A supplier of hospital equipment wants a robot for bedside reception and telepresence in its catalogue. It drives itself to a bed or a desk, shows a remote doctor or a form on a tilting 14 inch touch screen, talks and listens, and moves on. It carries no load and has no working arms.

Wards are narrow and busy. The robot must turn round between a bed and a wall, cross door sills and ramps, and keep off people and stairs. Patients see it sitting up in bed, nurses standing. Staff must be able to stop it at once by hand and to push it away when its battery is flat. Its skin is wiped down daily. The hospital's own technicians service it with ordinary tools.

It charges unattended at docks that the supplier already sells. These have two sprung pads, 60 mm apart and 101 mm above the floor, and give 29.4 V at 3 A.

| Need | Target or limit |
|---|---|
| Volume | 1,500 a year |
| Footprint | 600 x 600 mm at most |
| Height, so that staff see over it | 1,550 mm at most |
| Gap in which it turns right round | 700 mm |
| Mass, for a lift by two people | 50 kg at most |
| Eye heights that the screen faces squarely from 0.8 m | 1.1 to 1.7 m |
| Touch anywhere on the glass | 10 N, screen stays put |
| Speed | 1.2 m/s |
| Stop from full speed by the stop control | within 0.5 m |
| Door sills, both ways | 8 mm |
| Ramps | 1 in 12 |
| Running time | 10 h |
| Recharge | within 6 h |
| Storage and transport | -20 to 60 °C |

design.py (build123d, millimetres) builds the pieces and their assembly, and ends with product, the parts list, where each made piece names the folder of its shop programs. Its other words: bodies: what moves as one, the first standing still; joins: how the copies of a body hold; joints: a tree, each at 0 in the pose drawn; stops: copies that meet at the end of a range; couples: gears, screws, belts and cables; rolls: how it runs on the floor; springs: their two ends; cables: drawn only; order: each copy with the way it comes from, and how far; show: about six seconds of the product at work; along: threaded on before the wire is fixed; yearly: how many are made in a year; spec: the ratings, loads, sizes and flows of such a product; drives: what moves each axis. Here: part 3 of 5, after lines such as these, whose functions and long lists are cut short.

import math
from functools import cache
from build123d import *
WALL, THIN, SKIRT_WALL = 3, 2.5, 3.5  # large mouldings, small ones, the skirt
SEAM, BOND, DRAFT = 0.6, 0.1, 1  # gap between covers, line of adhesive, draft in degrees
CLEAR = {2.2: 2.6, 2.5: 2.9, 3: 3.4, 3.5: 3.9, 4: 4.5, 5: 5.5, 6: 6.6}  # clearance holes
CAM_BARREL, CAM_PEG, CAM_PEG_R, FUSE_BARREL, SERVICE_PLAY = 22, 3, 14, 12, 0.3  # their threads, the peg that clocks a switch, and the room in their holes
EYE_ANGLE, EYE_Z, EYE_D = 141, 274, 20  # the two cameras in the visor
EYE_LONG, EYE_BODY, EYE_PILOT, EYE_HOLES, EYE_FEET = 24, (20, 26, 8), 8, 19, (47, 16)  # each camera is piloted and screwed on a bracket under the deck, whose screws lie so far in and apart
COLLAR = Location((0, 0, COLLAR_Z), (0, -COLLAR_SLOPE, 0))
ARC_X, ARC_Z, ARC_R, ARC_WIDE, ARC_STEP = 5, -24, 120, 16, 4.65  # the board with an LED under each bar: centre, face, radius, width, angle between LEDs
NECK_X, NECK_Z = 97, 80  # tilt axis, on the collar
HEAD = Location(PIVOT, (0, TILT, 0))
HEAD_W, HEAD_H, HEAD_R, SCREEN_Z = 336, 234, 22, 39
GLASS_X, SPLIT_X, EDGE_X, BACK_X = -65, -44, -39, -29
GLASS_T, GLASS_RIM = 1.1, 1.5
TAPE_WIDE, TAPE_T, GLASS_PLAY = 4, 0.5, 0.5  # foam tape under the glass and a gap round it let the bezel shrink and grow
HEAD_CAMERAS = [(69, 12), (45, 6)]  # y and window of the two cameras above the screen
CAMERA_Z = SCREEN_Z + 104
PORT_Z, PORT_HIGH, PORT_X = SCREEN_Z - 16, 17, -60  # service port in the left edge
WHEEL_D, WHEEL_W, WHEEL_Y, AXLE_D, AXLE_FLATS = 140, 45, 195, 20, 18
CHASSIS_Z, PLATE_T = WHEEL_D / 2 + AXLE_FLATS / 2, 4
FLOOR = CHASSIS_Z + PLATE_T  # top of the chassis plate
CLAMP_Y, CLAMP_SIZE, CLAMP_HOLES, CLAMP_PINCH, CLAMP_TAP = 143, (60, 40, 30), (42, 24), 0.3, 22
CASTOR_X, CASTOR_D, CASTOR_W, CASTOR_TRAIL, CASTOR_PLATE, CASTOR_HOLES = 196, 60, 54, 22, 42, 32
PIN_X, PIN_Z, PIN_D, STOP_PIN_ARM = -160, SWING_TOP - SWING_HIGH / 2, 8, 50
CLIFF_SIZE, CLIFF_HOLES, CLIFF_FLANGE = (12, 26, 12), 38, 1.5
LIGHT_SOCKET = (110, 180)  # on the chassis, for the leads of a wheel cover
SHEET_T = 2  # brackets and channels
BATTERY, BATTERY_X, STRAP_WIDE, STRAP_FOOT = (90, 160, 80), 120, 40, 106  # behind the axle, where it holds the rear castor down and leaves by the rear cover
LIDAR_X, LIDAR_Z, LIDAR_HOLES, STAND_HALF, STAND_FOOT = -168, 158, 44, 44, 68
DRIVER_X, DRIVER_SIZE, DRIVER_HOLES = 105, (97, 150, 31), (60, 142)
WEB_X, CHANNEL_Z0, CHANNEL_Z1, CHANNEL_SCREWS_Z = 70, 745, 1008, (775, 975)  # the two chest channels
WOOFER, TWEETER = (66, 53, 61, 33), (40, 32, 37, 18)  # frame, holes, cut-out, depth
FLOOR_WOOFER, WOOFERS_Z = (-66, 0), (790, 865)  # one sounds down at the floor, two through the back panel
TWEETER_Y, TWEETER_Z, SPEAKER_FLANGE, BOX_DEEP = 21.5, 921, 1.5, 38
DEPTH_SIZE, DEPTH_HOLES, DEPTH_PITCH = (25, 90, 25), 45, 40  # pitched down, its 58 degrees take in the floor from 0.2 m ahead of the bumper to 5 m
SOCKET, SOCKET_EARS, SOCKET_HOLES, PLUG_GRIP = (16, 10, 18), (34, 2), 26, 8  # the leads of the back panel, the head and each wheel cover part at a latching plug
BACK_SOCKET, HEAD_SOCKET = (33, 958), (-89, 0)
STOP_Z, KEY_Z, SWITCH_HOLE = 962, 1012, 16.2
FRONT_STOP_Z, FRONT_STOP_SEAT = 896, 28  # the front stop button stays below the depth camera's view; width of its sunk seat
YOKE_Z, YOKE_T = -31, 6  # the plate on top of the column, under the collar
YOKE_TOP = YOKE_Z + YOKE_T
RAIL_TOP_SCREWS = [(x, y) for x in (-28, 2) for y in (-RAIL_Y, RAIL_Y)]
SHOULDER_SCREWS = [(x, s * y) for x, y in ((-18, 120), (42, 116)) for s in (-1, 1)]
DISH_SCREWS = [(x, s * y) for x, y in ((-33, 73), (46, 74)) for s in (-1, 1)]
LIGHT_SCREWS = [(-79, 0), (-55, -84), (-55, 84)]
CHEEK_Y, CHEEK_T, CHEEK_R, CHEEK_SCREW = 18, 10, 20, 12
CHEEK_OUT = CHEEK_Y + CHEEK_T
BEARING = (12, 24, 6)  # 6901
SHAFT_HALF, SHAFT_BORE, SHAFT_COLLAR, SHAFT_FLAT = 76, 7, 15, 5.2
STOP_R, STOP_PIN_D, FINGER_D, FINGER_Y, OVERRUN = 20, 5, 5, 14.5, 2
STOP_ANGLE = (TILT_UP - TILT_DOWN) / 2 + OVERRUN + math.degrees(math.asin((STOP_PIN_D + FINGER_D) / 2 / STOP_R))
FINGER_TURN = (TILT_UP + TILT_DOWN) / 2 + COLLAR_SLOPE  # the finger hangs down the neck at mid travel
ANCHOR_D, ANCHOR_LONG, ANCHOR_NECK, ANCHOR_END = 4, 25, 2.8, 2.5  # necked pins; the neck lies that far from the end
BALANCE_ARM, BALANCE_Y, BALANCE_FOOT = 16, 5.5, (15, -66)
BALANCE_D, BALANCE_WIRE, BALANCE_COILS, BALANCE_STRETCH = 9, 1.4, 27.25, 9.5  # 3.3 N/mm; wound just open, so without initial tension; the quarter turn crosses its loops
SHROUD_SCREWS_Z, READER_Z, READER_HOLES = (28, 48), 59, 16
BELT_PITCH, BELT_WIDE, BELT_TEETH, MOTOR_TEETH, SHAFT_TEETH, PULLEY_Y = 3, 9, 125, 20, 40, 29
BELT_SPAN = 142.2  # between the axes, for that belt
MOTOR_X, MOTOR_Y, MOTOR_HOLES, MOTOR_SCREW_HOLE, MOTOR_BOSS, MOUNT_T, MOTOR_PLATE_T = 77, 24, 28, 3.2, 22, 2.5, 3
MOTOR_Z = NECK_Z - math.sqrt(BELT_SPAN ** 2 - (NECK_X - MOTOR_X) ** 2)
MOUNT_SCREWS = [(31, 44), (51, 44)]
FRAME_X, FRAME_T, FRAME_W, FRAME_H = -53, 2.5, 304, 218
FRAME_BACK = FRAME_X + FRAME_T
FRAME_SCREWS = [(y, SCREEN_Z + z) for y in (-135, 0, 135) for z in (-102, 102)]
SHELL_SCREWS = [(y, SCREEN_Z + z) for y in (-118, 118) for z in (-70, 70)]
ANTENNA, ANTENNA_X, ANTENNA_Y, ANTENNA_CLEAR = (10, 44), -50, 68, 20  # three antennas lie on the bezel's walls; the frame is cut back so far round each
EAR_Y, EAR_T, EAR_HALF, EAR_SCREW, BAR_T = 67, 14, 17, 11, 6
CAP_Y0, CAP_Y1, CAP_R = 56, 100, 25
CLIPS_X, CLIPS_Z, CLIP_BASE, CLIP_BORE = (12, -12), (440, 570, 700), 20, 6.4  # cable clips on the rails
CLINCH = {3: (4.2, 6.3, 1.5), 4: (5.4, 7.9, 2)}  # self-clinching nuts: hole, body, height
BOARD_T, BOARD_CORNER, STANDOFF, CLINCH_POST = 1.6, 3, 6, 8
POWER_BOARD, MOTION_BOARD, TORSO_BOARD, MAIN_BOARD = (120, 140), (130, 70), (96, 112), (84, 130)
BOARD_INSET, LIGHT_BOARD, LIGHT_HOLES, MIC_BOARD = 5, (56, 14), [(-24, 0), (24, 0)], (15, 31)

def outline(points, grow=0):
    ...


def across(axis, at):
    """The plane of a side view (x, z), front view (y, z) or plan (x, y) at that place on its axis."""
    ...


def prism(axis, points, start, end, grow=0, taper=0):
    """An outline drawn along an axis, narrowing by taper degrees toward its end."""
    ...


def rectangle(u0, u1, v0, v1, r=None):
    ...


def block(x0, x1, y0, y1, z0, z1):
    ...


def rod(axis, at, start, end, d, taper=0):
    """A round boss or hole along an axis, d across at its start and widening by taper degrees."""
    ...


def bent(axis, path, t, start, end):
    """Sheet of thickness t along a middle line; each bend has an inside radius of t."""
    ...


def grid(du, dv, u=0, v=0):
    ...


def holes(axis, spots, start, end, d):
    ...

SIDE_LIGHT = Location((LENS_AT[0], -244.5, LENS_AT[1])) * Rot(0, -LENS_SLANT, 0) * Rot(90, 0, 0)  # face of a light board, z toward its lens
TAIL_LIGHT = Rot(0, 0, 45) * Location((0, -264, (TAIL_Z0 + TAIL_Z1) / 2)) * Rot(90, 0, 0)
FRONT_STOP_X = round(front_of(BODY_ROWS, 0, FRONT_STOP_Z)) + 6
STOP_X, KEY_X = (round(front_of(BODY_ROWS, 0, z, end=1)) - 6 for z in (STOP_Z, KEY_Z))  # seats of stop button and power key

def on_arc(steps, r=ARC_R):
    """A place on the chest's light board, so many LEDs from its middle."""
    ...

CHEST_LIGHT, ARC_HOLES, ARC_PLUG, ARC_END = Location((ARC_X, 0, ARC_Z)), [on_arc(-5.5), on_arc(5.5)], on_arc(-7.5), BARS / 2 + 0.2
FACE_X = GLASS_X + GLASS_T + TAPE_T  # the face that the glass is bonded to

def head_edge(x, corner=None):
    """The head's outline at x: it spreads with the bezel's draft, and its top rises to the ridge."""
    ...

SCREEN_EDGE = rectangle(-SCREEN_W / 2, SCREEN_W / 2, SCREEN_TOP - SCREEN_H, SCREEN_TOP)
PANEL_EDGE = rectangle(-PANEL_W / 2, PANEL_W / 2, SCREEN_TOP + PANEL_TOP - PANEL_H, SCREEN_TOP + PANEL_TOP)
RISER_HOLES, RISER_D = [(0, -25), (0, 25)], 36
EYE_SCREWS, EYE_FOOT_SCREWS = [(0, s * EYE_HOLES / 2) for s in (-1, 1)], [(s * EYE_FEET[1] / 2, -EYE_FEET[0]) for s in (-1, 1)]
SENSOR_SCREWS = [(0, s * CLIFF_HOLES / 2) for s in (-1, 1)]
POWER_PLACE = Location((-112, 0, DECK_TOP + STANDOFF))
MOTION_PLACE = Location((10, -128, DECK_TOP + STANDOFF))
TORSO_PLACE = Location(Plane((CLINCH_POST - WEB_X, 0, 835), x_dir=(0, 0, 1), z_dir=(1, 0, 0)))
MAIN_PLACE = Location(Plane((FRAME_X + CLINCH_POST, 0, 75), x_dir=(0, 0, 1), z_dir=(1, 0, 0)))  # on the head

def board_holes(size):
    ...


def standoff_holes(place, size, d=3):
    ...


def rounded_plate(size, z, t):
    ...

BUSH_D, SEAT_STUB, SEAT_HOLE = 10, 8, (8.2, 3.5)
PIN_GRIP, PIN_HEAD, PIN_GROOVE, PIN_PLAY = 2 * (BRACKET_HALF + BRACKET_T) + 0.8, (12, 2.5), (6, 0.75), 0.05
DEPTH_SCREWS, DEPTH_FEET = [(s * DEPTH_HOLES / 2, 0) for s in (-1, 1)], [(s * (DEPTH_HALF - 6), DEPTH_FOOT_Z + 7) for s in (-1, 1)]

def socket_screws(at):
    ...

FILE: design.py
# ================================================================ neck drive, on the collar
YOKE_EDGE = [(-86, 30, 10), (-62, 92, 10), (-26, 128, 10), (52, 124, 8), (60, 32, 6), (118, 32, 6)]
CHEEK_SCREWS = grid(2 * CHEEK_SCREW, 2 * CHEEK_Y + CHEEK_T, NECK_X)
NECK_AXIS = COLLAR * Pos(NECK_X, 0, NECK_Z)
STOP_PINS = [(s * STOP_R * math.sin(math.radians(STOP_ANGLE)), -STOP_R * math.cos(math.radians(STOP_ANGLE))) for s in (-1, 1)]
CHEEK_TAPS = [(0, z - NECK_Z) for z in SHROUD_SCREWS_Z] + [(s * READER_HOLES / 2, READER_Z - NECK_Z) for s in (-1, 1)]
CHEEK_FOOT, CHEEK_TAP, CHEEK_BORE = YOKE_TOP - NECK_Z, 14, 20
CHEEK_SEAT, DOWEL_GRIP = BEARING[1] - 0.01, 0.02  # N7 for a 6901; holes for dowels are reamed that much under


@cache
def make_yoke():
    through = lambda spots, d: holes("z", spots, YOKE_Z - 1, YOKE_TOP + 1, d)
    with BuildPart() as yoke:
        add(prism("z", [*YOKE_EDGE, *[(x, -y, r) for x, y, r in reversed(YOKE_EDGE)]], YOKE_Z, YOKE_TOP))
        add(through(RAIL_TOP_SCREWS, CLEAR[6]) + through(CHEEK_SCREWS, CLEAR[5]) + through(MOUNT_SCREWS, CLEAR[4]), mode=Mode.SUBTRACT)
        add(through(SHOULDER_SCREWS + DISH_SCREWS + LIGHT_SCREWS, CLEAR[3.5]), mode=Mode.SUBTRACT)
        add(prism("z", rectangle(-8, 44, -15, 15, 12), YOKE_Z - 1, YOKE_TOP + 1), mode=Mode.SUBTRACT)  # the head's harness rises through it
        add([prism("z", rectangle(-20, 30, s * 76, s * 106, 10), YOKE_Z - 1, YOKE_TOP + 1) for s in (-1, 1)], mode=Mode.SUBTRACT)
    return yoke.part


@cache
def make_neck_cheek():
    with BuildPart() as cheek:  # the right one, about the tilt axis
        with BuildSketch(Plane.XZ.offset(-CHEEK_Y)):
            Circle(CHEEK_R)
            Rectangle(2 * CHEEK_R, -CHEEK_FOOT, align=(Align.CENTER, Align.MAX))
        extrude(amount=-CHEEK_T)
        add([rod("y", (0, 0), CHEEK_Y, CHEEK_Y + BEARING[2], CHEEK_SEAT), rod("y", (0, 0), CHEEK_Y, CHEEK_OUT, CHEEK_BORE)], mode=Mode.SUBTRACT)
        add(rod("y", (0, 0), CHEEK_Y + 0.5, CHEEK_Y, CHEEK_SEAT, 45), mode=Mode.SUBTRACT)  # lead-in
        add(holes("y", STOP_PINS, CHEEK_Y, CHEEK_OUT, STOP_PIN_D - DOWEL_GRIP) + holes("y", CHEEK_TAPS, CHEEK_Y, CHEEK_OUT, 3), mode=Mode.SUBTRACT)
        add(rod("y", BALANCE_FOOT, CHEEK_Y, CHEEK_OUT, ANCHOR_D), mode=Mode.SUBTRACT)
        add(holes("z", [(s * CHEEK_SCREW, CHEEK_Y + CHEEK_T / 2) for s in (-1, 1)], CHEEK_FOOT, CHEEK_FOOT + CHEEK_TAP, 5), mode=Mode.SUBTRACT)  # tapped
    return cheek.part


SHAFT_SEAT_D = BEARING[0] + 0.01  # m5, for the 6901 bearings
SHAFT_END_D, SHAFT_SEAT_Y, SHAFT_BORE_END, SHAFT_SLOT = BEARING[0] - 0.04, CHEEK_Y + BEARING[2] + 1, -1, (-15, -1, 6)
# A wave spring presses the friction washer on the left cheek, and bears on the encoder ring. A circlip stops that ring, and another the shaft's pulley.
FRICTION_T, WAVE_GAP, RING_D, RING_T, RING_HUB, READER_T = 2.5, 2.5, 28, 6, (20, 8), 12
RING_Y = -CHEEK_OUT - FRICTION_T - WAVE_GAP
HUB_END = RING_Y - RING_T - RING_HUB[1]
CIRCLIP_T, CIRCLIP_GROOVE = 1, (11.5, 1.1)  # DIN 471, 12 x 1
GROOVES_Y = (HUB_END - CIRCLIP_T, PULLEY_Y)  # their outer walls
SHAFT_FLATS = [(-SHAFT_HALF, -EAR_Y + EAR_T / 2 + 1), (HUB_END + 1, RING_Y - RING_T - 1), (PULLEY_Y, PULLEY_Y + 8), (EAR_Y - EAR_T / 2 - 1, SHAFT_HALF)]
FINGER = Rot(0, 180 - FINGER_TURN, 0) * Pos(0, FINGER_Y, -SHAFT_COLLAR / 2)  # z runs along the stop finger
BALANCE_PIN = Rot(0, 90 - FINGER_TURN, 0) * Pos(0, BALANCE_Y, BALANCE_ARM)  # the neck of the spring's pin, which points straight back at mid travel
BALANCE_ENDS = [(NECK_AXIS * Pos(BALANCE_FOOT[0], BALANCE_Y, BALANCE_FOOT[1])).position, (HEAD * BALANCE_PIN).position]
BALANCE_LONG = round((BALANCE_ENDS[1] - BALANCE_ENDS[0]).length + ANCHOR_NECK + BALANCE_WIRE, 1)  # between the middles of the wire at the crests of its loops


@cache
def make_balance_spring():
    eye, loop_high = BALANCE_D - 2 * BALANCE_WIRE, BALANCE_D - BALANCE_WIRE
    with BuildPart() as spring:
        with BuildSketch(Plane.XY.offset(loop_high)):
            Circle(BALANCE_D / 2)
            Circle(eye / 2, mode=Mode.SUBTRACT)
        extrude(amount=BALANCE_LONG - 2 * loop_high)
        for end in (Plane.XZ, Plane((0, 0, BALANCE_LONG), x_dir=(0, -1, 0), z_dir=(1, 0, 0))):  # each loop lies in the neck of its pin; it ends at the middle of its wire
            with BuildSketch(end):
                with Locations((0, (3 * BALANCE_D - BALANCE_WIRE) / 2)):
                    SlotOverall(3 * BALANCE_D, BALANCE_D - 0.4, rotation=90)
                    SlotOverall(3 * BALANCE_D - 2 * BALANCE_WIRE, eye - 0.4, rotation=90, mode=Mode.SUBTRACT)
                Rectangle(BALANCE_D, BALANCE_D, align=(Align.CENTER, Align.MIN), mode=Mode.INTERSECT)
            extrude(amount=BALANCE_WIRE / 2, both=True)
    return spring.part


@cache
def make_tilt_shaft():
    with BuildPart() as shaft:
        add(rod("y", (0, 0), -SHAFT_HALF, SHAFT_HALF, SHAFT_END_D))
        chamfer(shaft.edges().filter_by(GeomType.CIRCLE), 0.6)
        add([rod("y", (0, 0), -SHAFT_SEAT_Y, SHAFT_SEAT_Y, SHAFT_SEAT_D), rod("y", (0, 0), -CHEEK_Y, CHEEK_Y, SHAFT_COLLAR)])
        for y in GROOVES_Y:
            with BuildSketch(across("y", y - math.copysign(CIRCLIP_GROOVE[1] / 2, y))):
                Circle(BEARING[0])
                Circle(CIRCLIP_GROOVE[0] / 2, mode=Mode.SUBTRACT)
            extrude(amount=CIRCLIP_GROOVE[1] / 2, both=True, mode=Mode.SUBTRACT)
        add([block(SHAFT_FLAT, 10, y0, y1, -10, 10) for y0, y1 in SHAFT_FLATS], mode=Mode.SUBTRACT)
        add(rod("y", (0, 0), -SHAFT_HALF, SHAFT_BORE_END, SHAFT_BORE), mode=Mode.SUBTRACT)  # the harness enters by a slot and leaves at the left end
        with BuildSketch(Plane.YZ):
            with Locations(((SHAFT_SLOT[0] + SHAFT_SLOT[1]) / 2, 0)):
                SlotOverall(SHAFT_SLOT[1] - SHAFT_SLOT[0], SHAFT_SLOT[2])
        extrude(amount=10, mode=Mode.SUBTRACT)
        add(FINGER * rod("z", (0, 0), -1, SHAFT_COLLAR + 1, FINGER_D - DOWEL_GRIP), mode=Mode.SUBTRACT)
        add(BALANCE_PIN * rod("z", (0, 0), 0, -BALANCE_ARM - SHAFT_COLLAR, ANCHOR_D), mode=Mode.SUBTRACT)
    return shaft.part

MOUNT_PATH = [(MOTOR_Y - MOUNT_T / 2, MOTOR_Z - 25), (MOTOR_Y - MOUNT_T / 2, YOKE_Z - MOUNT_T / 2), (56, YOKE_Z - MOUNT_T / 2)]
MOTOR_SCREWS = [(MOTOR_X + i * MOTOR_HOLES / 2, MOTOR_Z + j * MOTOR_HOLES / 2) for i, j in ((-1, 0), (1, 0), (0, -1), (0, 1))]
# The motor is centred and screwed fast on a plate. That plate slides on the mount, beside the gearbox, to tension the belt.
SLIDE_SCREWS = [(x, MOTOR_Z + z) for x, z in ((49, 11), (49, -12), (35, 0))]
SLIDE_IN, SLIDE_OUT = 6, 1  # slid right in, the motor lets the belt over its pulley's flange


@cache
def make_motor_mount():
    with BuildPart() as mount:
        add(bent("x", MOUNT_PATH, MOUNT_T, 23, 58))
        add(holes("z", MOUNT_SCREWS, YOKE_Z + 1, YOKE_Z - 4, CLINCH[4][0]) + holes("y", SLIDE_SCREWS, MOTOR_Y + 1, MOTOR_Y - 4, CLINCH[4][0]), mode=Mode.SUBTRACT)
    return mount.part


@cache
def make_motor_plate():
    with BuildPart() as plate:
        with BuildSketch(Plane.XZ.offset(-MOTOR_Y)):
            add(outline(rectangle(28, MOTOR_X + 20, MOTOR_Z - 24, MOTOR_Z + 18.5, 6)))
            with Locations((MOTOR_X, MOTOR_Z)):
                Circle(MOTOR_BOSS / 2 + 0.1, mode=Mode.SUBTRACT)
            with Locations(*MOTOR_SCREWS):
                Circle(MOTOR_SCREW_HOLE / 2, mode=Mode.SUBTRACT)
            with Locations(*[(x, z - (SLIDE_IN - SLIDE_OUT) / 2) for x, z in SLIDE_SCREWS]):
                SlotCenterToCenter(SLIDE_IN + SLIDE_OUT, CLEAR[4], rotation=90, mode=Mode.SUBTRACT)
        extrude(amount=-MOTOR_PLATE_T)
    return plate.part


# ================================================================ inside the head
EAR_FEET = [(s * EAR_Y, t * EAR_SCREW) for s in (-1, 1) for t in (-1, 1)]
EAR_END, EAR_TAP, EAR_EYE = SHAFT_FLAT - 0.3, 13, (-24, 16)  # the ear ends short of the flat, so that the bar bears on the shaft


def in_bezel(y, end):
    """A place on the inside of the bezel's lower (-1) or upper (1) wall."""
    a, b = (Vector(x, y, head_edge(x)[1 + end][1] - end * THIN) for x in (ANTENNA_X, ANTENNA_X + 1))
    return Location(Plane(a, x_dir=b - a, z_dir=(b - a).cross(Vector(0, -end, 0)))) * Pos(0, 0, BOND)


ANTENNAS = [in_bezel(-ANTENNA_Y, -1), in_bezel(ANTENNA_Y, -1), in_bezel(-ANTENNA_Y, 1)]  # two for Wi-Fi, and 4G


@cache
def make_head_frame():
    through = lambda spots, d: holes("x", spots, FRAME_X - 1, FRAME_BACK + 1, d)
    window = lambda *sizes: prism("x", rectangle(*sizes), FRAME_X - 1, FRAME_BACK + 1)
    with BuildPart() as frame:
        add(prism("x", rectangle(-FRAME_W / 2, FRAME_W / 2, SCREEN_Z - FRAME_H / 2, SCREEN_Z + FRAME_H / 2, 8), FRAME_X, FRAME_BACK))
        add([window(30, 86, CAMERA_Z - 12, 170, 4), window(-44, 44, -38, 20, 8), window(-104, -78, 40, 120, 8), window(78, 104, 40, 120, 8)], mode=Mode.SUBTRACT)
        half = ANTENNA[1] / 2 + ANTENNA_CLEAR
        add([window(at.Y - half, at.Y + half, at.Z - ANTENNA_CLEAR - 1, at.Z + ANTENNA_CLEAR + 1, 6) for at in (place.position for place in ANTENNAS)], mode=Mode.SUBTRACT)
        add(through(FRAME_SCREWS, CLEAR[3.5]) + through(EAR_FEET, CLEAR[4]), mode=Mode.SUBTRACT)
        add(through(SHELL_SCREWS + socket_screws(HEAD_SOCKET), CLINCH[3][0]) + standoff_holes(MAIN_PLACE, MAIN_BOARD, CLINCH[3][0]), mode=Mode.SUBTRACT)
    return frame.part


@cache
def make_head_ear():
    with BuildPart() as ear:
        with BuildSketch(Plane.XZ):
            with Locations((FRAME_BACK, 0)):
                Rectangle(EAR_END - FRAME_BACK, 2 * EAR_HALF, align=(Align.MIN, Align.CENTER))
            SlotCenterPoint((10, 0), (0, 0), BEARING[0], mode=Mode.SUBTRACT)
            with Locations((EAR_EYE[0], 0)):
                Circle(EAR_EYE[1] / 2, mode=Mode.SUBTRACT)
        extrude(amount=EAR_T / 2, both=True)
        chamfer(ear.edges().filter_by(Axis.Y).group_by(Axis.X)[-1].sort_by(Axis.Z)[1:3], 0.8)  # lead-in
        spots = [(0, -EAR_SCREW), (0, EAR_SCREW)]
        add(holes("x", spots, EAR_END, EAR_END - EAR_TAP, 4) + holes("x", spots, FRAME_BACK, FRAME_BACK + EAR_TAP, 4), mode=Mode.SUBTRACT)  # tapped
    return ear.part


@cache
def make_clamp_bar():
    with BuildPart() as bar:
        with BuildSketch():
            RectangleRounded(2 * EAR_HALF + 1, EAR_T, 2)
            with Locations((-EAR_SCREW, 0), (EAR_SCREW, 0)):
                Circle(CLEAR[4] / 2, mode=Mode.SUBTRACT)
            Circle(3 / 2, mode=Mode.SUBTRACT)  # tapped, for the hinge cap
        extrude(amount=BAR_T)
    return bar.part


MODULE, SPREADER, GAP_PAD_T = (40, 44, 3), (64, 96, 2), 6.35


@cache
def make_heat_spreader():
    with BuildPart() as spreader:
        add(rounded_plate((*SPREADER[:2], 6), 0, SPREADER[2]))
    return spreader.part


# ================================================================ circuit boards, bare
def board(size, spots, d, t=BOARD_T, corner=BOARD_CORNER):
    with BuildPart() as part:
        with BuildSketch():
            RectangleRounded(*size, corner)
            if spots:
                with Locations(*spots):
                    Circle(d / 2, mode=Mode.SUBTRACT)
        extrude(amount=t)
    return part.part


# The plugs of each board, about its middle.
POWER_PLUGS = {"battery": (42, -30), "driver": (42, 30), "stop": (-20, -4), "brake": (-20, 9), "charge": (-10, 61), "column": (-4, -46), "riser": (-8, -62), "motion": (-32, -63), "sense": (20, -63),
               "left phases": (42, 46), "right phases": (42, 61)}
MOTION_PLUGS = {"supply": (-59, -12), "sense": (-59, 10), "right cliff": (-49, 29), "lidar": (-34, 29), "right eye": (-16, 29), "riser": (6, 29), "driver": (30, 29), "battery": (46, 29),
                "left cliff": (-49, -29), "left eye": (-35, -29), "light 1": (-20, -29), "light 3": (-8, -29), "light 2": (4, -29), "light 4": (16, -29), "dock eye": (33, -29),
                "ranger": (47, -29), "left rear cliff": (59, -8), "right rear cliff": (59, 6)}
TORSO_PLUGS = {"supply": (-41, 22), "data": (-42, -22), "head": (42, 0), "motor": (42, 26), "depth": (42, -24), "encoder": (27, 50), "stop": (14, 50), "key": (2, 50), "light": (-9, 50),
               **{f"speaker {k + 1}": (14 * k - 28, -50) for k in range(5)}}
MAIN_PLUGS = {"harness": (-20, 60), "port": (12, 60), "display": (-37, 0), "mics": (37, 0), "main camera": (37, -44), "wide camera": (37, -24), "antenna 1": (-37, 30), "antenna 2": (-37, -30),
              "antenna 3": (37, 30)}
LIGHT_LEDS, LIGHT_HOLE_D, LIGHT_CORNER, MIC_T, MIC_CORNER = [-17, -10, 10, 17], 2.4, 2, 1, 6


@cache
def make_power_board():
    return board(POWER_BOARD, board_holes(POWER_BOARD), 3.2)


@cache
def make_motion_board():
    return board(MOTION_BOARD, board_holes(MOTION_BOARD), 3.2)


@cache
def make_torso_board():
    return board(TORSO_BOARD, board_holes(TORSO_BOARD), 3.2)


@cache
def make_main_board():
    return board(MAIN_BOARD, board_holes(MAIN_BOARD), 3.2)


@cache
def make_light_board():
    return board(LIGHT_BOARD, LIGHT_HOLES, LIGHT_HOLE_D, corner=LIGHT_CORNER)


@cache
def make_chest_light_board():
    with BuildPart() as part:
        with BuildSketch():
            with BuildLine():
                rims = [[on_arc(s * ARC_END, ARC_R + t * ARC_WIDE / 2) for s in (-1, 0, 1)] for t in (-1, 1)]
                for rim in rims:
                    ThreePointArc(*rim)
                Line(rims[0][0], rims[1][0])
                Line(rims[0][-1], rims[1][-1])
            make_face()
            with Locations(*ARC_HOLES):
                Circle(LIGHT_HOLE_D / 2, mode=Mode.SUBTRACT)
        extrude(amount=BOARD_T, dir=(0, 0, 1))
    return part.part


@cache
def make_mic_board():
    return board(MIC_BOARD, [], 0, MIC_T, MIC_CORNER)


# ================================================================ bought units
def turned(*profile):
    """A round piece from its half section (radius, z)."""
    with BuildPart() as part:
        with BuildSketch(Plane.XZ):
            Polygon(*profile, align=None)
        revolve(axis=Axis.Z)
    return part.part


def ring(inside, outside, z0, z1):
    return turned((inside / 2, z0), (outside / 2, z0), (outside / 2, z1), (inside / 2, z1))


AXLE_END = WHEEL_Y - CLAMP_Y + CLAMP_SIZE[1] / 2 + 2


@cache
def make_hub_stator():
    with BuildPart() as stator:  # z points inboard
        add(turned((4, AXLE_END), (AXLE_D / 2 - 0.5, AXLE_END), (AXLE_D / 2, AXLE_END - 0.5), (AXLE_D / 2, 12), (44, 12), (50, 10), (50, -10), (44, -12), (AXLE_D / 2, -12), (AXLE_D / 2, -18), (0, -18), (0, 0), (4, 0)))
        add([block(-20, 20, s * AXLE_FLATS / 2, s * 20, WHEEL_W / 2 + 1.5, AXLE_END + 1) for s in (-1, 1)], mode=Mode.SUBTRACT)
    return stator.part


@cache
def make_hub_wheel():
    half, r, bore = WHEEL_W / 2, WHEEL_D / 2, AXLE_D / 2 + 0.05
    with BuildPart() as wheel:
        add(turned((0, -half), (20, -half), (24, 2 - half), (52, 2 - half), (55, -half), (r, -half), (r, half), (55, half), (52, half - 2), (24, half - 2), (20, half),
                   (bore, half), (bore, 12.2), (44, 12.2), (50.6, 12.2), (50.6, -12.2), (bore, -12.2), (bore, -18.5), (0, -18.5)))
        fillet([e for e in wheel.edges().filter_by(GeomType.CIRCLE) if e.radius > r - 1], 8)  # polyurethane tyre
    return wheel.part


CASTOR_PLATE_T, CASTOR_RACE, CASTOR_TYRE, CASTOR_PIN = 2, 7, 18.5, 8
CASTOR_AXLE, CASTOR_GAP = CASTOR_D / 2 - CHASSIS_Z, CASTOR_W - 2 * CASTOR_TYRE
DOWN, UP = (Align.CENTER, Align.CENTER, Align.MAX), (Align.CENTER, Align.CENTER, Align.MIN)


def on_castor_axle(y):
    return Location((CASTOR_TRAIL, y, CASTOR_AXLE), (90, 0, 0))


@cache
def make_castor_mount():
    with BuildPart() as mount:
        Box(CASTOR_PLATE, CASTOR_PLATE, CASTOR_PLATE_T, align=DOWN)
        fillet(mount.edges().filter_by(Axis.Z), 4)
        with GridLocations(CASTOR_HOLES, CASTOR_HOLES, 2, 2):
            Cylinder(5 / 2, 3 * CASTOR_PLATE_T, mode=Mode.SUBTRACT)
        Cylinder(CASTOR_PLATE * 0.36, CASTOR_PLATE_T + CASTOR_RACE, align=DOWN)  # ball race
        Cylinder(CASTOR_PIN / 2, CASTOR_PLATE_T + CASTOR_RACE + CASTOR_D * 0.45, align=DOWN)
    return mount.part


@cache
def make_castor_hood():
    with BuildPart() as hood:
        with BuildSketch(Plane.XZ):
            with Locations((CASTOR_TRAIL, CASTOR_AXLE)):
                Circle(CASTOR_D / 2 + 3)
                Rectangle(3 * CASTOR_D, 3 * CASTOR_D, rotation=35, align=(Align.CENTER, Align.MAX), mode=Mode.SUBTRACT)
        extrude(amount=CASTOR_W / 2 - 0.5, both=True)
        fillet(hood.edges().filter_by(GeomType.CIRCLE), 1.5)
        with Locations((0, 0, -CASTOR_PLATE_T - CASTOR_RACE - 0.2)):  # the boss that turns on the pin
            Cylinder(CASTOR_GAP / 2 + 1.5, CASTOR_D * 0.5, align=DOWN)
        with Locations(on_castor_axle(0)):
            Cylinder(CASTOR_D * 0.3, CASTOR_GAP)
        with Locations(*(on_castor_axle(s * (CASTOR_W + CASTOR_GAP) / 4) for s in (-1, 1))):  # room for the wheels
            Cylinder(CASTOR_D / 2 + 1, CASTOR_TYRE, mode=Mode.SUBTRACT)
        with Locations(on_castor_axle(0)):
            Cylinder(3, CASTOR_W - 8)
        Cylinder(CASTOR_PIN / 2 + 0.1, 2 * (CASTOR_PLATE_T + CASTOR_RACE + CASTOR_D * 0.45 + 0.2), mode=Mode.SUBTRACT)
    return hood.part


def castor_wheel(side):
    with BuildPart() as wheel:
        with Locations(on_castor_axle(side * (CASTOR_W - CASTOR_TYRE + 0.3) / 2)):
            Cylinder(CASTOR_D / 2, CASTOR_TYRE - 0.3)
            fillet(wheel.edges().filter_by(GeomType.CIRCLE), 2.5)
        with Locations(on_castor_axle(side * CASTOR_W / 2)):
            Cylinder(CASTOR_D * 0.36, 3, mode=Mode.SUBTRACT)
        with Locations(on_castor_axle(side * (CASTOR_W / 2 - 1.5))):
            Cylinder(CASTOR_D * 0.12, 3)
        with Locations(on_castor_axle(0)):
            Cylinder(3.1, CASTOR_W - 7.8, mode=Mode.SUBTRACT)
    return wheel.part


@cache
def make_left_castor_wheel():
    return castor_wheel(-1)


@cache
def make_right_castor_wheel():
    return castor_wheel(1)


@cache
def make_arm_bush():  # sold oversize for a 10 H7 hole; drawn as pressed in
    return turned((PIN_D / 2, 1), (7.5, 1), (7.5, 0), (BUSH_D / 2, 0), (BUSH_D / 2, -4), (PIN_D / 2, -4))


@cache
def make_pin_clip():
    with BuildPart() as clip:
        add(ring(PIN_GROOVE[0], 12, 0, 0.7))
        add(block(0, 10, -2.6, 2.6, -1, 1), mode=Mode.SUBTRACT)
    return clip.part


SKID_WASHER, SLIDE_WASHER = 1.6, 0.8


@cache
def make_slide_washer():
    return ring(4.3, 9, 0, SLIDE_WASHER)


@cache
def make_skid_washer():
    return ring(6.4, 12, 0, SKID_WASHER)


@cache
def make_shaft_grommet():
    long, wide = SHAFT_SLOT[1] - SHAFT_SLOT[0], SHAFT_SLOT[2]
    with BuildPart() as grommet:
        with BuildSketch(Plane.XY.offset(SHAFT_BORE / 2)):
            SlotOverall(long + 0.1, wide + 0.1)
            SlotOverall(long - 1.4, wide - 1.4, mode=Mode.SUBTRACT)
        extrude(amount=(SHAFT_COLLAR - SHAFT_BORE) / 2 + 0.5)
    return grommet.part


@cache
def make_shaft_sleeve():
    return ring(SHAFT_BORE - 2, SHAFT_BORE + 0.04, 0, SHAFT_HALF + SHAFT_SLOT[0] + 1)


@cache
def make_battery():
    with BuildPart() as pack:
        Box(*BATTERY, align=(Align.CENTER, Align.CENTER, Align.MIN))
        fillet(pack.edges(), 4)
        add(block(BATTERY[0] / 2 - 1, BATTERY[0] / 2 + 6, -42, -16, 48, 58))  # XT60 outlet and data socket
    return pack.part


@cache
def make_lidar():
    with BuildPart() as lidar:
        add(rounded_plate((56, 56, 8), 0, 22))
        add(turned((0, 22), (24, 22), (23, 39), (20, 41), (0, 41)))  # the scanner turns inside this window
        add(holes("z", grid(LIDAR_HOLES, LIDAR_HOLES), 0, 7, 3), mode=Mode.SUBTRACT)
    return lidar.part


@cache
def make_wheel_driver():
    wide, long, high = DRIVER_SIZE
    with BuildPart() as driver:
        add([rounded_plate((wide, long, 3), 0, 4), block(-wide / 2, wide / 2, 10 - long / 2, long / 2 - 10, 4, high)])
        add([block(x, x + 4, -80, 80, high - 6, high + 1) for x in range(-14, 44, 8)], mode=Mode.SUBTRACT)  # fins
        add(holes("z", grid(*DRIVER_HOLES), -1, 5, CLEAR[4]), mode=Mode.SUBTRACT)
    return driver.part


@cache
def make_riser_bush():
    r, barb = RISER_D / 2 - 0.2, -PLATE_T - 0.3
    with BuildPart() as bush:
        add(turned((r - 1.2, 2), (r + 2, 2), (r + 2, 0), (r, 0), (r, barb), (r + 0.7, barb), (r - 0.4, -10), (r - 1.2, -10)))
        with PolarLocations(r, 12):  # slits between its fingers
            Box(6, 1.5, 11, align=DOWN, mode=Mode.SUBTRACT)
    return bush.part


@cache
def make_base_camera():
    r = EYE_D / 2 - 0.5
    with BuildPart() as camera:  # its lead leaves through the pilot on its back
        add(turned((0, -1), (4, -1.6), (6, -3), (7.5, -3), (8.5, 0), (r - 0.3, 0), (r, -0.3), (r, -EYE_LONG), (0, -EYE_LONG)))
        add([rounded_plate((*EYE_BODY[:2], 2), -EYE_LONG, EYE_BODY[2]), rod("z", (0, 0), -EYE_LONG, -EYE_LONG - SHEET_T, EYE_PILOT - 0.2)])
        add(holes("z", EYE_SCREWS, -EYE_LONG, 6 - EYE_LONG, 3), mode=Mode.SUBTRACT)
    return camera.part


CAM_BEZEL, CAM_NECK, CAM_BLOCK, CAM_KNOB, CAM_SPINDLE, CAM_NUT = (34, 3), 12, (42, 42, 56), (26, 8, 12), 8, 5
FUSE_CAP, FUSE_NECK, FUSE_LONG, FUSE_NUT = (16, 9), 12, 44, 3


@cache
def make_switch_body():
    with BuildPart() as body:
        Cylinder(CAM_BEZEL[0] / 2, CAM_BEZEL[1], align=UP)
        chamfer(body.edges().sort_by(Axis.Z)[-1], 1)
        Cylinder(CAM_BARREL / 2, CAM_NECK, align=DOWN)
        add(rod("z", (CAM_PEG_R, 0), 0, -2.5, CAM_PEG))
        Cylinder(CAM_SPINDLE / 2 + 0.05, 2 * CAM_NECK - 4, mode=Mode.SUBTRACT)
    return body.part


@cache
def make_switch_knob():
    d, wide, high = CAM_KNOB
    foot = CAM_BEZEL[1] + 0.1
    with BuildPart() as knob:
        add([rod("z", (0, 0), 2.1 - CAM_NECK, foot, CAM_SPINDLE), rod("z", (0, 0), foot, foot + 2, d), rounded_plate((d - 2, wide, 3), foot, high)])
    return knob.part


@cache
def make_switch_nut():
    return nut(CAM_BARREL, 26, CAM_NUT)


@cache
def make_switch_contacts():
    return rounded_plate((*CAM_BLOCK[:2], 6), -CAM_NECK - CAM_BLOCK[2], CAM_BLOCK[2])


@cache
def make_fuse_holder():
    (cap, high), r = FUSE_CAP, FUSE_BARREL / 2
    with BuildPart() as holder:
        add(turned((0, high), (cap / 2 - 2, high), (cap / 2 - 1.5, 3), (cap / 2, 3), (cap / 2, 0), (r, 0), (r, -FUSE_NECK), (r - 1, -FUSE_NECK), (r - 1, -FUSE_LONG), (0, -FUSE_LONG)))
        add(block(-cap, cap, -0.6, 0.6, high - 2, high + 1), mode=Mode.SUBTRACT)  # a screwdriver opens its cap
    return holder.part


@cache
def make_fuse_nut():
    return nut(FUSE_BARREL, 15, FUSE_NUT)


@cache
def make_depth_camera():
    deep, wide, high = DEPTH_SIZE
    with BuildPart() as camera:
        add(prism("x", rectangle(-wide / 2, wide / 2, -high / 2, high / 2, high / 2 - 0.5), 0, -deep))
        add(holes("x", [(y, 0) for y in (-32, -15, 3, 18)], -deep - 1, 1 - deep, 9), mode=Mode.SUBTRACT)  # lenses and projector
        add(holes("x", [(y, 0) for y, z in DEPTH_SCREWS], 0, -6, 3), mode=Mode.SUBTRACT)
    return camera.part


def distance_sensor():
    wide, long, deep = CLIFF_SIZE
    with BuildPart() as sensor:  # it looks down z
        Box(wide, long, deep, align=DOWN)
        add(rounded_plate((wide, CLIFF_HOLES + 7, 3), 0, CLIFF_FLANGE))
        add(holes("z", [(0, s * long / 4) for s in (-1, 1)], -deep, 1 - deep, 8) + holes("z", SENSOR_SCREWS, -1, 3, 3.2), mode=Mode.SUBTRACT)
    return sensor.part


@cache
def make_cliff_sensor():
    return distance_sensor()


@cache
def make_floor_ranger():
    return distance_sensor()


LATCH_WIDE, LATCH_Z, LATCH_CATCH = 4, 12, 0.8


@cache
def make_lead_socket():
    long, wide, high = SOCKET
    with BuildPart() as socket:  # its leads leave on the +y side
        Box(long, wide, high, align=UP)
        add(rounded_plate((SOCKET_EARS[0], wide, 2), 0, SOCKET_EARS[1]))
        add(prism("x", [(-wide / 2, LATCH_Z), (-wide / 2 - LATCH_CATCH, LATCH_Z), (-wide / 2 - LATCH_CATCH, LATCH_Z + 0.8), (-wide / 2, LATCH_Z + 3)], -LATCH_WIDE / 2, LATCH_WIDE / 2))
        with Locations((0, 0, high)):
            Box(long - 2.8, wide - 2.8, 8.2, align=DOWN, mode=Mode.SUBTRACT)
        add(holes("z", [(s * SOCKET_HOLES / 2, 0) for s in (-1, 1)], -1, 3, CLEAR[3]), mode=Mode.SUBTRACT)
    return socket.part


@cache
def make_lead_plug():
    long, wide, high = SOCKET
    side, top = -wide / 2, high + PLUG_GRIP
    latch = [(side, top), (side - 2, top), (side - 2, LATCH_Z - 2.5), (side - 1, LATCH_Z - 2.5), (side - 0.2, LATCH_Z - 0.7), (side - 0.2, LATCH_Z - 0.05), (side - 1, LATCH_Z - 0.05), (side - 1, top - 2), (side, top - 2)]
    with BuildPart() as mate:  # as it sits in the socket
        with Locations((0, 0, high)):
            Box(long, wide, PLUG_GRIP, align=UP)
            Box(long - 3, wide - 3, 8, align=DOWN)
        add(prism("x", latch, -LATCH_WIDE / 2, LATCH_WIDE / 2))
    return mate.part


def speaker(frame, pitch, cut_out, deep):
    r = cut_out / 2 - 0.5
    with BuildPart() as part:  # the sound goes along z
        add(rounded_plate((frame, frame, 5), 0, SPEAKER_FLANGE))
        add(turned((0, 0), (r, 0), (r, -2), (r * 0.6, -deep * 0.55), (r * 0.74, -deep * 0.55), (r * 0.74, -deep), (0, -deep)))
        add(turned((0, 3), (r - 2, 3), (r - 2, 0), (r * 0.3, -deep * 0.35), (0, -deep * 0.25)), mode=Mode.SUBTRACT)  # cone
        add(holes("z", grid(pitch, pitch), -1, 3, 3.6), mode=Mode.SUBTRACT)
    return part.part


@cache
def make_woofer():
    return speaker(*WOOFER)


@cache
def make_tweeter():
    return speaker(*TWEETER)


BARREL_D, NUT_PANEL = 16, 2  # both switches; their nuts are drawn for a panel of 2
STOP_COLLAR, STOP_HEAD, STOP_RISE, STOP_TRAVEL, STOP_BARREL, STOP_DEEP, STOP_BLOCK = (20, 5), (30, 14), 27, 4, 9.5, 28, (8.8, 17.8)
KEY_HEAD, KEY_BUTTON, KEY_TRAVEL, KEY_BARREL, KEY_DEEP, KEY_TAB = (18, 2), 12, 2.5, 15, 26, 7


@cache
def make_stop_body():
    with BuildPart() as body:
        Cylinder(STOP_COLLAR[0] / 2, STOP_COLLAR[1], align=UP)
        fillet(body.edges().group_by(Axis.Z)[-1], 1.2)
        Cylinder(BARREL_D / 2, STOP_BARREL, align=DOWN)
        with Locations((0, 0, STOP_COLLAR[1])):
            Cylinder(0.41 * BARREL_D + 0.15, 2 * STOP_TRAVEL + 2, mode=Mode.SUBTRACT)
    return body.part


@cache
def make_stop_head():
    d, high = STOP_HEAD
    with BuildPart() as head:
        with Locations((0, 0, STOP_RISE)):
            Cylinder(d / 2, high, align=DOWN)
        fillet(head.edges().group_by(Axis.Z)[-1], high / 2)
        fillet(head.edges().group_by(Axis.Z)[0], 1.5)
        with Locations((0, 0, STOP_COLLAR[1] - 0.8)):
            Cylinder(0.41 * BARREL_D, STOP_RISE - STOP_COLLAR[1] - 2, align=UP)
        with BuildSketch(Plane.XY.offset(STOP_RISE)):  # arrows that show the way to turn
            for a in (0, 120, 240):
                SlotArc(CenterArc((0, 0), 0.19 * d, a, 60), 0.035 * d)
                with Locations(Rot(0, 0, a) * Location((0.19 * d, 0, 0), (0, 0, 30))):
                    RegularPolygon(0.07 * d, 3)
        extrude(amount=-0.7, mode=Mode.SUBTRACT)
    return head.part


@cache
def make_stop_nut():
    with BuildPart() as ring_nut:
        with Locations((0, 0, -NUT_PANEL - 2)):
            Cylinder(10, 4)
            with PolarLocations(10, 12):
                Cylinder(1, 4, mode=Mode.SUBTRACT)
            Cylinder(BARREL_D / 2, 4, mode=Mode.SUBTRACT)
    return ring_nut.part


@cache
def make_stop_contacts():
    wide, long = STOP_BLOCK
    with BuildPart() as contacts:
        with Locations((0, 0, -STOP_BARREL)):
            Box(STOP_COLLAR[0], STOP_COLLAR[0], 6, align=DOWN)
        fillet(contacts.edges().filter_by(Axis.Z), 2)
        with Locations((0, 0, -STOP_DEEP)):
            with GridLocations(wide, 0, 2, 1):
                Box(wide - 0.3, long, STOP_DEEP - STOP_BARREL - 6, align=UP)
            with GridLocations(wide, long - 1.6 * 2.8, 2, 2):
                Box(2.8, 0.5, 6, align=DOWN)  # solder tabs
    return contacts.part


@cache
def make_key_body():
    with BuildPart() as body:
        Cylinder(KEY_HEAD[0] / 2, KEY_HEAD[1], align=UP)
        chamfer(body.edges().sort_by(Axis.Z)[-1], 0.8)
        Cylinder(BARREL_D / 2, KEY_BARREL, align=DOWN)
        Cylinder(BARREL_D / 2 - 1, KEY_DEEP, align=DOWN)
        with Locations(*[(x, 0, -KEY_DEEP) for x in (-4, 0, 4)]):
            Box(0.5, 2.8, KEY_TAB, align=DOWN)  # solder tabs
        add(rod("x", (0, 2 - KEY_DEEP - KEY_TAB), -5, 5, 1.2), mode=Mode.SUBTRACT)
        with Locations((0, 0, KEY_HEAD[1] - 2.6 - KEY_TRAVEL)):
            Cylinder(KEY_BUTTON / 2 + 0.1, 9, align=UP, mode=Mode.SUBTRACT)
    return body.part


@cache
def make_key_button():
    with BuildPart() as button:
        with Locations((0, 0, KEY_HEAD[1] - 2.5)):
            Cylinder(KEY_BUTTON / 2, 2.8, align=UP)
        fillet(button.edges().sort_by(Axis.Z)[-1], 0.25)
    return button.part


@cache
def make_key_nut():
    with BuildPart() as key_nut:
        with BuildSketch(Plane.XY.offset(-NUT_PANEL)):
            RegularPolygon(18 / 2, 6, major_radius=False)
            Circle(BARREL_D / 2 + 0.04, mode=Mode.SUBTRACT)
        extrude(amount=-3)
    return key_nut.part


@cache
def make_cable_clip():
    with BuildPart() as clip:  # the cable runs along x
        add([rounded_plate((CLIP_BASE, CLIP_BASE, 2), BOND, 1.5), rod("x", (0, 5), -4, 4, CLIP_BORE + 2.4)])
        add([rod("x", (0, 5), -5, 5, CLIP_BORE), block(-5, 5, -1, 1, 5, 12)], mode=Mode.SUBTRACT)
    return clip.part


def nut(d, flats, high):
    with BuildPart() as part:
        with BuildSketch():
            RegularPolygon(flats / 2, 6, major_radius=False)
            Circle(d / 2, mode=Mode.SUBTRACT)
        extrude(amount=high)
    return part.part


def lock_nut(d, flats, hexagon, high):
    with BuildPart() as part:
        add([nut(d, flats, hexagon), ring(d, flats - 0.6, hexagon, high)])
    return part.part


@cache
def make_castor_nut():
    return lock_nut(4, 7, 3.2, 5)


@cache
def make_tweeter_nut():
    return lock_nut(3, 5.5, 2.4, 4)


@cache
def make_skid_nut():
    return lock_nut(6, 10, 5.2, 7)


def clinch_nut(d):
    shank, body, high = CLINCH[d]
    return turned((d / 2, -0.9), (shank / 2, -0.9), (shank / 2, 0), (body / 2, 0), (body / 2, high), (d / 2, high))


@cache
def make_clinch_nut_m3():
    return clinch_nut(3)


@cache
def make_clinch_nut_m4():
    return clinch_nut(4)


@cache
def make_clinch_standoff():
    return ring(3, CLINCH[3][0], 0, CLINCH_POST)  # its head is pressed flush into the sheet


@cache
def make_contact_nut():
    return nut(5, 8, 4.7)


@cache
def make_standoff():
    with BuildPart() as standoff:
        add([nut(3, 5.5, STANDOFF), rod("z", (0, 0), 0.8, -5, 3)])
    return standoff.part


GEARBOX, MOTOR_CAN, MOTOR_ENCODER, MOTOR_SHAFT, MOTOR_TAP = (36, 39.5), (35.8, 57), 14, (8, 20, 7), 7
MOTOR_PLUG = (0, -0.2 * MOTOR_CAN[0], -GEARBOX[1] - MOTOR_CAN[1] - MOTOR_ENCODER - 2)


@cache
def make_tilt_gearbox():
    d, long = GEARBOX
    with BuildPart() as box:
        Cylinder(d / 2, long, align=DOWN)
        chamfer(box.edges(), 0.4)
        add([ring(d - 0.8, d + 1, z, z + 0.5) for z in (-MOTOR_TAP - 1, 2 - long)], mode=Mode.SUBTRACT)  # joints of the ring gear
        Cylinder(MOTOR_BOSS / 2, 2.5, align=UP)  # centring boss
        with PolarLocations(MOTOR_HOLES / 2, 4, 45):
            Cylinder(3 / 2, 2 * MOTOR_TAP, mode=Mode.SUBTRACT)
        Cylinder(MOTOR_SHAFT[0] / 2 + 0.1, 2 * MOTOR_TAP, mode=Mode.SUBTRACT)
    return box.part


@cache
def make_tilt_motor():
    d, long = MOTOR_CAN
    end = -GEARBOX[1] - long
    with BuildPart() as motor:
        add(rod("z", (0, 0), end, end + long, d))
        fillet(motor.edges().group_by(Axis.Z)[0], d * 0.03)
        add([rod("z", (0, 0), end + long * 0.15, end + long * 0.75, d + 0.16), rod("z", (0, 0), end, end - MOTOR_ENCODER, d * 0.9)])  # flux ring, encoder
        with Locations(MOTOR_PLUG):
            Box(15, 5, 5)
            with Locations((0, 0, -1)):
                Box(13, 3.6, 4, mode=Mode.SUBTRACT)
    return motor.part


@cache
def make_motor_shaft():
    d, long, flat = MOTOR_SHAFT
    with BuildPart() as shaft:
        add(rod("z", (0, 0), -MOTOR_TAP, long, d))
        chamfer(shaft.edges().group_by(Axis.Z)[-1], 0.4)
        add(block(flat - d / 2, d, -d, d, long - 15, long + 1), mode=Mode.SUBTRACT)
    return shaft.part


PULLEY_HUB, PULLEY_FLANGE, PULLEY_FACE, PITCH_LINE = 7.5, 1.2, 10.3, 0.38
PULLEY_LONG = PULLEY_HUB + 2 * PULLEY_FLANGE + PULLEY_FACE


def tip_radius(teeth):
    return teeth * BELT_PITCH / (2 * math.pi) - PITCH_LINE


def pulley(teeth, bore, hub, flange):
    """HTD 3M, with a set screw along x."""
    with BuildPart() as part:
        with BuildSketch(Plane.XY.offset(PULLEY_HUB + PULLEY_FLANGE)):
            Circle(tip_radius(teeth))
            with PolarLocations(tip_radius(teeth) - 0.35, teeth):
                Circle(0.93, mode=Mode.SUBTRACT)
        extrude(amount=PULLEY_FACE)
        add([rod("z", (0, 0), 0, PULLEY_HUB, hub), *(rod("z", (0, 0), z, z + PULLEY_FLANGE, flange) for z in (PULLEY_HUB, PULLEY_LONG - PULLEY_FLANGE))])
        add([rod("z", (0, 0), -1, PULLEY_LONG + 1, bore), rod("x", (0, PULLEY_HUB / 2), 0, hub, 4)], mode=Mode.SUBTRACT)
    return part.part


@cache
def make_motor_pulley():
    return pulley(MOTOR_TEETH, MOTOR_SHAFT[0], 16, 23)


@cache
def make_shaft_pulley():
    return pulley(SHAFT_TEETH, BEARING[0], 24, 42)


@cache
def make_tilt_belt():
    def run(grow):
        big, small = tip_radius(SHAFT_TEETH) + grow, tip_radius(MOTOR_TEETH) + grow
        a = math.acos((big - small) / BELT_SPAN)
        p, q = (big * math.cos(a), big * math.sin(a)), (BELT_SPAN + small * math.cos(a), small * math.sin(a))
        p2, q2 = (p[0], -p[1]), (q[0], -q[1])
        return Wire([Edge.make_line(p, q), Edge.make_three_point_arc(q, (BELT_SPAN + small, 0), q2), Edge.make_line(q2, p2), Edge.make_three_point_arc(p2, (-big, 0), p)])

    with BuildPart() as belt:  # its teeth are left off
        extrude(Face(run(1.2), [run(0)]), amount=BELT_WIDE / 2, both=True)
    return belt.part


@cache
def make_bearing_outer():
    return ring(16, BEARING[1], 0, BEARING[2])


@cache
def make_bearing_inner():
    return ring(BEARING[0], 15.8, 0, BEARING[2])


@cache
def make_friction_washer():
    return ring(13, 24, 0, FRICTION_T)


@cache
def make_wave_washer():
    return ring(13, 24, 0, WAVE_GAP)  # as fitted, without its waves


@cache
def make_encoder_ring():
    hub, long = RING_HUB
    with BuildPart() as rotor:  # with a set screw along x
        add([ring(BEARING[0], RING_D, 0, RING_T), ring(BEARING[0], hub, RING_T, RING_T + long)])
        add(rod("x", (0, RING_T + long / 2), 0, hub, 4), mode=Mode.SUBTRACT)
    return rotor.part


@cache
def make_circlip():
    r, back, lug, wide, gap, eye = CIRCLIP_GROOVE[0] / 2, 1.8, 3.3, 3.4, 3.3, 1.7
    lugs = [s * (gap + wide) / 2 for s in (-1, 1)]
    with BuildPart() as circlip:
        with BuildSketch():
            with Locations((0, 0.2 * back)):
                Circle(r + 0.8 * back)
            with Locations(*[(x, -0.6 * r) for x in lugs]):
                Rectangle(wide, r + lug, align=(Align.CENTER, Align.MAX))
            Circle(r + lug, mode=Mode.INTERSECT)
            Circle(r, mode=Mode.SUBTRACT)
            Rectangle(gap, 2 * r, align=(Align.CENTER, Align.MAX), mode=Mode.SUBTRACT)
            with Locations(*[(x, -math.sqrt((r + lug - eye) ** 2 - x ** 2)) for x in lugs]):
                Circle(eye / 2, mode=Mode.SUBTRACT)  # for the pliers
        extrude(amount=CIRCLIP_T)
    return circlip.part


@cache
def make_encoder_reader():
    with BuildPart() as reader:
        add(block(-12, 12, -4.5, NECK_Z - READER_Z - RING_D / 2 - 0.5, 0, READER_T))
        add(holes("z", [(s * READER_HOLES / 2, 0) for s in (-1, 1)], -1, READER_T + 1, CLEAR[3]), mode=Mode.SUBTRACT)
    return reader.part


def dowel(d, long):
    return turned((0, 0), (d / 2 - 0.3, 0), (d / 2, 0.3), (d / 2, long - 0.3), (d / 2 - 0.3, long), (0, long))


@cache
def make_stop_pin():
    return dowel(STOP_PIN_D, 16)


@cache
def make_stop_finger():
    return dowel(FINGER_D, 30)


@cache
def make_spring_anchor():
    r, neck, tip = ANCHOR_D / 2, ANCHOR_NECK / 2, ANCHOR_END - ANCHOR_LONG  # about the middle of its neck
    return turned((0, ANCHOR_END), (r - 0.4, ANCHOR_END), (r, ANCHOR_END - 0.4), (r, 0.8), (neck, 0.7), (neck, -0.7), (r, -0.8), (r, tip + 0.4), (r - 0.4, tip), (0, tip))


@cache
def make_cover_glass():
    with BuildPart() as glass:  # the printed border of the touch glass
        add(prism("x", head_edge(GLASS_X), GLASS_X, GLASS_X + GLASS_T, -GLASS_RIM - GLASS_PLAY))
        add([prism("x", SCREEN_EDGE, GLASS_X - 1, FACE_X), *(rod("x", (y, CAMERA_Z), GLASS_X - 1, FACE_X, d) for y, d in HEAD_CAMERAS)], mode=Mode.SUBTRACT)
    return glass.part


@cache
def make_glass_tape():
    with BuildPart() as tape:  # laid round the edge of the glass
        add(prism("x", head_edge(GLASS_X), GLASS_X + GLASS_T, FACE_X, -GLASS_RIM - GLASS_PLAY))
        add(prism("x", head_edge(GLASS_X), GLASS_X, FACE_X + 1, -GLASS_RIM - GLASS_PLAY - TAPE_WIDE), mode=Mode.SUBTRACT)
    return tape.part


@cache
def make_display():
    with BuildPart() as display:  # the active area of the glass, with the panel bonded behind it
        add([prism("x", SCREEN_EDGE, GLASS_X, GLASS_X + GLASS_T), prism("x", PANEL_EDGE, GLASS_X + GLASS_T, GLASS_X + 6)])
    return display.part


def head_camera(window):
    barrel = THIN + TAPE_T + 0.7
    with BuildPart() as camera:  # z points out of the screen, from the back of the bezel
        add([block(-6.5, 6.5, -6.5, 6.5, -6, 0), rod("z", (0, 0), 0, barrel, window - 2 * BOND)])
        add(ring(window * 0.45, window * 0.7, barrel - 0.8, barrel + 0.2), mode=Mode.SUBTRACT)
    return camera.part


@cache
def make_main_camera():
    return head_camera(HEAD_CAMERAS[0][1])


@cache
def make_wide_camera():
    return head_camera(HEAD_CAMERAS[1][1])


@cache
def make_antenna():
    return rounded_plate((*ANTENNA, 1), 0, 0.6)

@cache
def make_service_socket():
    with BuildPart() as socket:
        add(block(0, 5, -164, -138, PORT_Z - 8, PORT_Z + 8))
        add([block(0.8, 3.4, -165, -158, PORT_Z - 3.8, PORT_Z + 3.8), block(3.8, 4.6, -165, -152, PORT_Z - 4.6, PORT_Z + 4.6)], mode=Mode.SUBTRACT)  # micro-USB and nano-SIM
    return socket.part


@cache
def make_computer_module():
    return rounded_plate((*MODULE[:2], 1), 0, MODULE[2])


@cache
def make_gap_pad():
    return rounded_plate((*MODULE[:2], 1), 0, GAP_PAD_T)  # squeezed between head frame and main board, under the module's vias


# Screws: standard, thread, length. Heads: diameter and height.
SCREW_KINDS = {**{f"Screw M{d}x{long}": ("ISO7380", d, long) for d, lengths in ((3, (6, 8, 10, 20)), (4, (6, 8, 10, 12, 16)), (5, (12, 16))) for long in lengths},
               **{f"Screw M6x{long}": ("ISO4762", 6, long) for long in (16, 20, 25, 45)}, **{f"Cover screw M4x{long}": ("ISO7380-2", 4, long) for long in (8, 10)},
               "Tapping screw 2.2": ("TAPPING", 2.2, 6.5), "Tapping screw 2.9": ("TAPPING", 2.9, 13), "Tapping screw 3.5": ("TAPPING", 3.5, 9.5), "Long tapping screw 3.5": ("TAPPING", 3.5, 16),
               "Sill screw 3.5": ("TAPPING", 3.5, 32)}
SCREW_HEADS = {3: (5.7, 1.65), 4: (7.6, 2.2), 5: (9.5, 2.75), 6: (10, 6), 2.2: (4.2, 1.8), 2.9: (5.5, 2.4), 3.5: (6.6, 2.9)}
COVER_FLANGE = (9.4, 0.8)


@cache
def make_screw(kind):
    standard, d, long = SCREW_KINDS[kind]
    (head, high), tapping = SCREW_HEADS[d], standard == "TAPPING"
    crown = {"ISO4762": [(head / 2, high - 0.5), (head / 2 - 0.5, high)], "ISO7380": [(head / 2, high * 0.2), (head * 0.4, high * 0.65), (head * 0.22, high)],
             "ISO7380-2": [(COVER_FLANGE[0] / 2, 0), (COVER_FLANGE[0] / 2, COVER_FLANGE[1]), (head * 0.45, COVER_FLANGE[1]), (head * 0.22, high)],
             "TAPPING": [(head / 2, high * 0.55), (head * 0.34, high)]}[standard]
    tip = [(d * 0.1, -long), (d / 2, d * 0.8 - long)] if tapping else [(d * 0.38, -long), (d / 2, d * 0.12 - long)]
    with BuildPart() as screw:
        add(turned((0, -long), *tip, (d / 2, 0), (head / 2, 0), *crown, (0, high)))
        with BuildSketch(Plane.XY.offset(high)):
            if tapping:
                Rectangle(d * 0.9, d * 0.2)
                Rectangle(d * 0.2, d * 0.9)
            else:
                RegularPolygon(d * (0.41 if standard == "ISO4762" else 0.31), 6, major_radius=False)
        extrude(amount=-high * 0.6, mode=Mode.SUBTRACT)
    return screw.part


@cache
def make_set_screw():
    with BuildPart() as screw:
        add(rod("z", (0, 0), 0, -5, 4))
        with BuildSketch():
            RegularPolygon(1, 6, major_radius=False)
        extrude(amount=-2, mode=Mode.SUBTRACT)
    return screw.part


# ================================================================ places
X, Y, Z = Vector(1, 0, 0), Vector(0, 1, 0), Vector(0, 0, 1)
SIDES, HERE = (-1, 1), Location()  # left, right
HALF_TURN = Rot(0, 0, 180)
FLIP = Location(Plane((0, 0, 0), x_dir=(1, 0, 0), z_dir=(0, 0, -1)))


def facing(at, way):
    """A place whose z points that way."""
    return Location(Plane(at, x_dir=Z if abs(way.X) > 0.5 else X, z_dir=way))


def seats(axis, spots, at, way, on=HERE):
    """Screws along an axis, with their heads on the side `way` of the plane `at`."""
    return [on * facing(across(axis, at).from_local_coords(p), {"x": X, "y": Y, "z": Z}[axis] * way) for p in spots]


def other_side(place):
    """The same place on the right, for a piece that is symmetric about its own xz plane."""
    plane, flip = Plane(place), lambda v: Vector(v.X, -v.Y, v.Z)
    return Location(Plane(flip(plane.origin), x_dir=flip(plane.x_dir), z_dir=flip(plane.z_dir)))


WHEELS = [facing((0, s * WHEEL_Y, WHEEL_D / 2), Y * -s) for s in SIDES]
CASTORS = [Pos(s * CASTOR_X, 0, CHASSIS_Z) for s in SIDES]
CASTOR_NUTS = [seat for castor in CASTORS for seat in seats("z", grid(CASTOR_HOLES, CASTOR_HOLES), -CASTOR_PLATE_T, -1, castor)]
TAIL_RIGHT = Rot(0, 0, -45) * Location((0, -TAIL_LIGHT.position.Y * math.sqrt(2), TAIL_LIGHT.position.Z)) * Rot(-90, 0, 0)
LIGHTS = [SIDE_LIGHT, TAIL_LIGHT, other_side(SIDE_LIGHT), TAIL_RIGHT, COLLAR * CHEST_LIGHT]
BOARDS = {"power": (POWER_PLACE, POWER_BOARD), "motion": (MOTION_PLACE, MOTION_BOARD), "torso": (TORSO_PLACE, TORSO_BOARD), "main": (HEAD * MAIN_PLACE, MAIN_BOARD)}
SPEAKERS = [facing((*FLOOR_WOOFER, CHASSIS_Z), -Z), *(facing((WEB_X, 0, z), X) for z in WOOFERS_Z)]
TWEETERS = [facing((WEB_X, s * TWEETER_Y, TWEETER_Z), X) for s in SIDES]
STOP_PLACE, KEY_PLACE = facing((STOP_X, 0, STOP_Z), X), facing((KEY_X, 0, KEY_Z), X)
FRONT_STOP = facing((FRONT_STOP_X, 0, FRONT_STOP_Z), -X)
MOTOR_PLACE = COLLAR * facing((MOTOR_X, MOTOR_Y, MOTOR_Z), Y) * Rot(0, 0, -45)
PULLEYS = [COLLAR * facing((MOTOR_X, PULLEY_Y, MOTOR_Z), Y), HEAD * facing((0, PULLEY_Y, 0), Y)]
BELT_PLACE = COLLAR * Location(Plane((NECK_X, PULLEY_Y + PULLEY_HUB + PULLEY_FLANGE + PULLEY_FACE / 2, NECK_Z), x_dir=(MOTOR_X - NECK_X, 0, MOTOR_Z - NECK_Z), z_dir=Y))
BEARINGS = [NECK_AXIS * facing((0, s * CHEEK_Y, 0), Y * s) for s in SIDES]
CAPS = [HEAD * Rot(90 - 90 * s, 0, 0) * Pos(0, (CAP_Y0 + CAP_Y1) / 2, 0) for s in SIDES]
RING_PLACE = HEAD * facing((0, RING_Y, 0), -Y)
SET_SCREWS = [place * facing((flat + 5, 0, z), X) for place, flat, z in
              ((PULLEYS[0], MOTOR_SHAFT[2] - MOTOR_SHAFT[0] / 2, PULLEY_HUB / 2), (PULLEYS[1], SHAFT_FLAT, PULLEY_HUB / 2), (RING_PLACE, SHAFT_FLAT, RING_T + RING_HUB[1] / 2))]
SOCKETS = [facing((WEB_X, *BACK_SOCKET), X), HEAD * facing((FRAME_BACK, *HEAD_SOCKET), X),
           *(Pos(LIGHT_SOCKET[0], s * LIGHT_SOCKET[1], FLOOR) * turn for s, turn in zip(SIDES, (HERE, HALF_TURN)))]
SWINGS = [Pos(0, s * CLAMP_Y, 0) for s in SIDES]
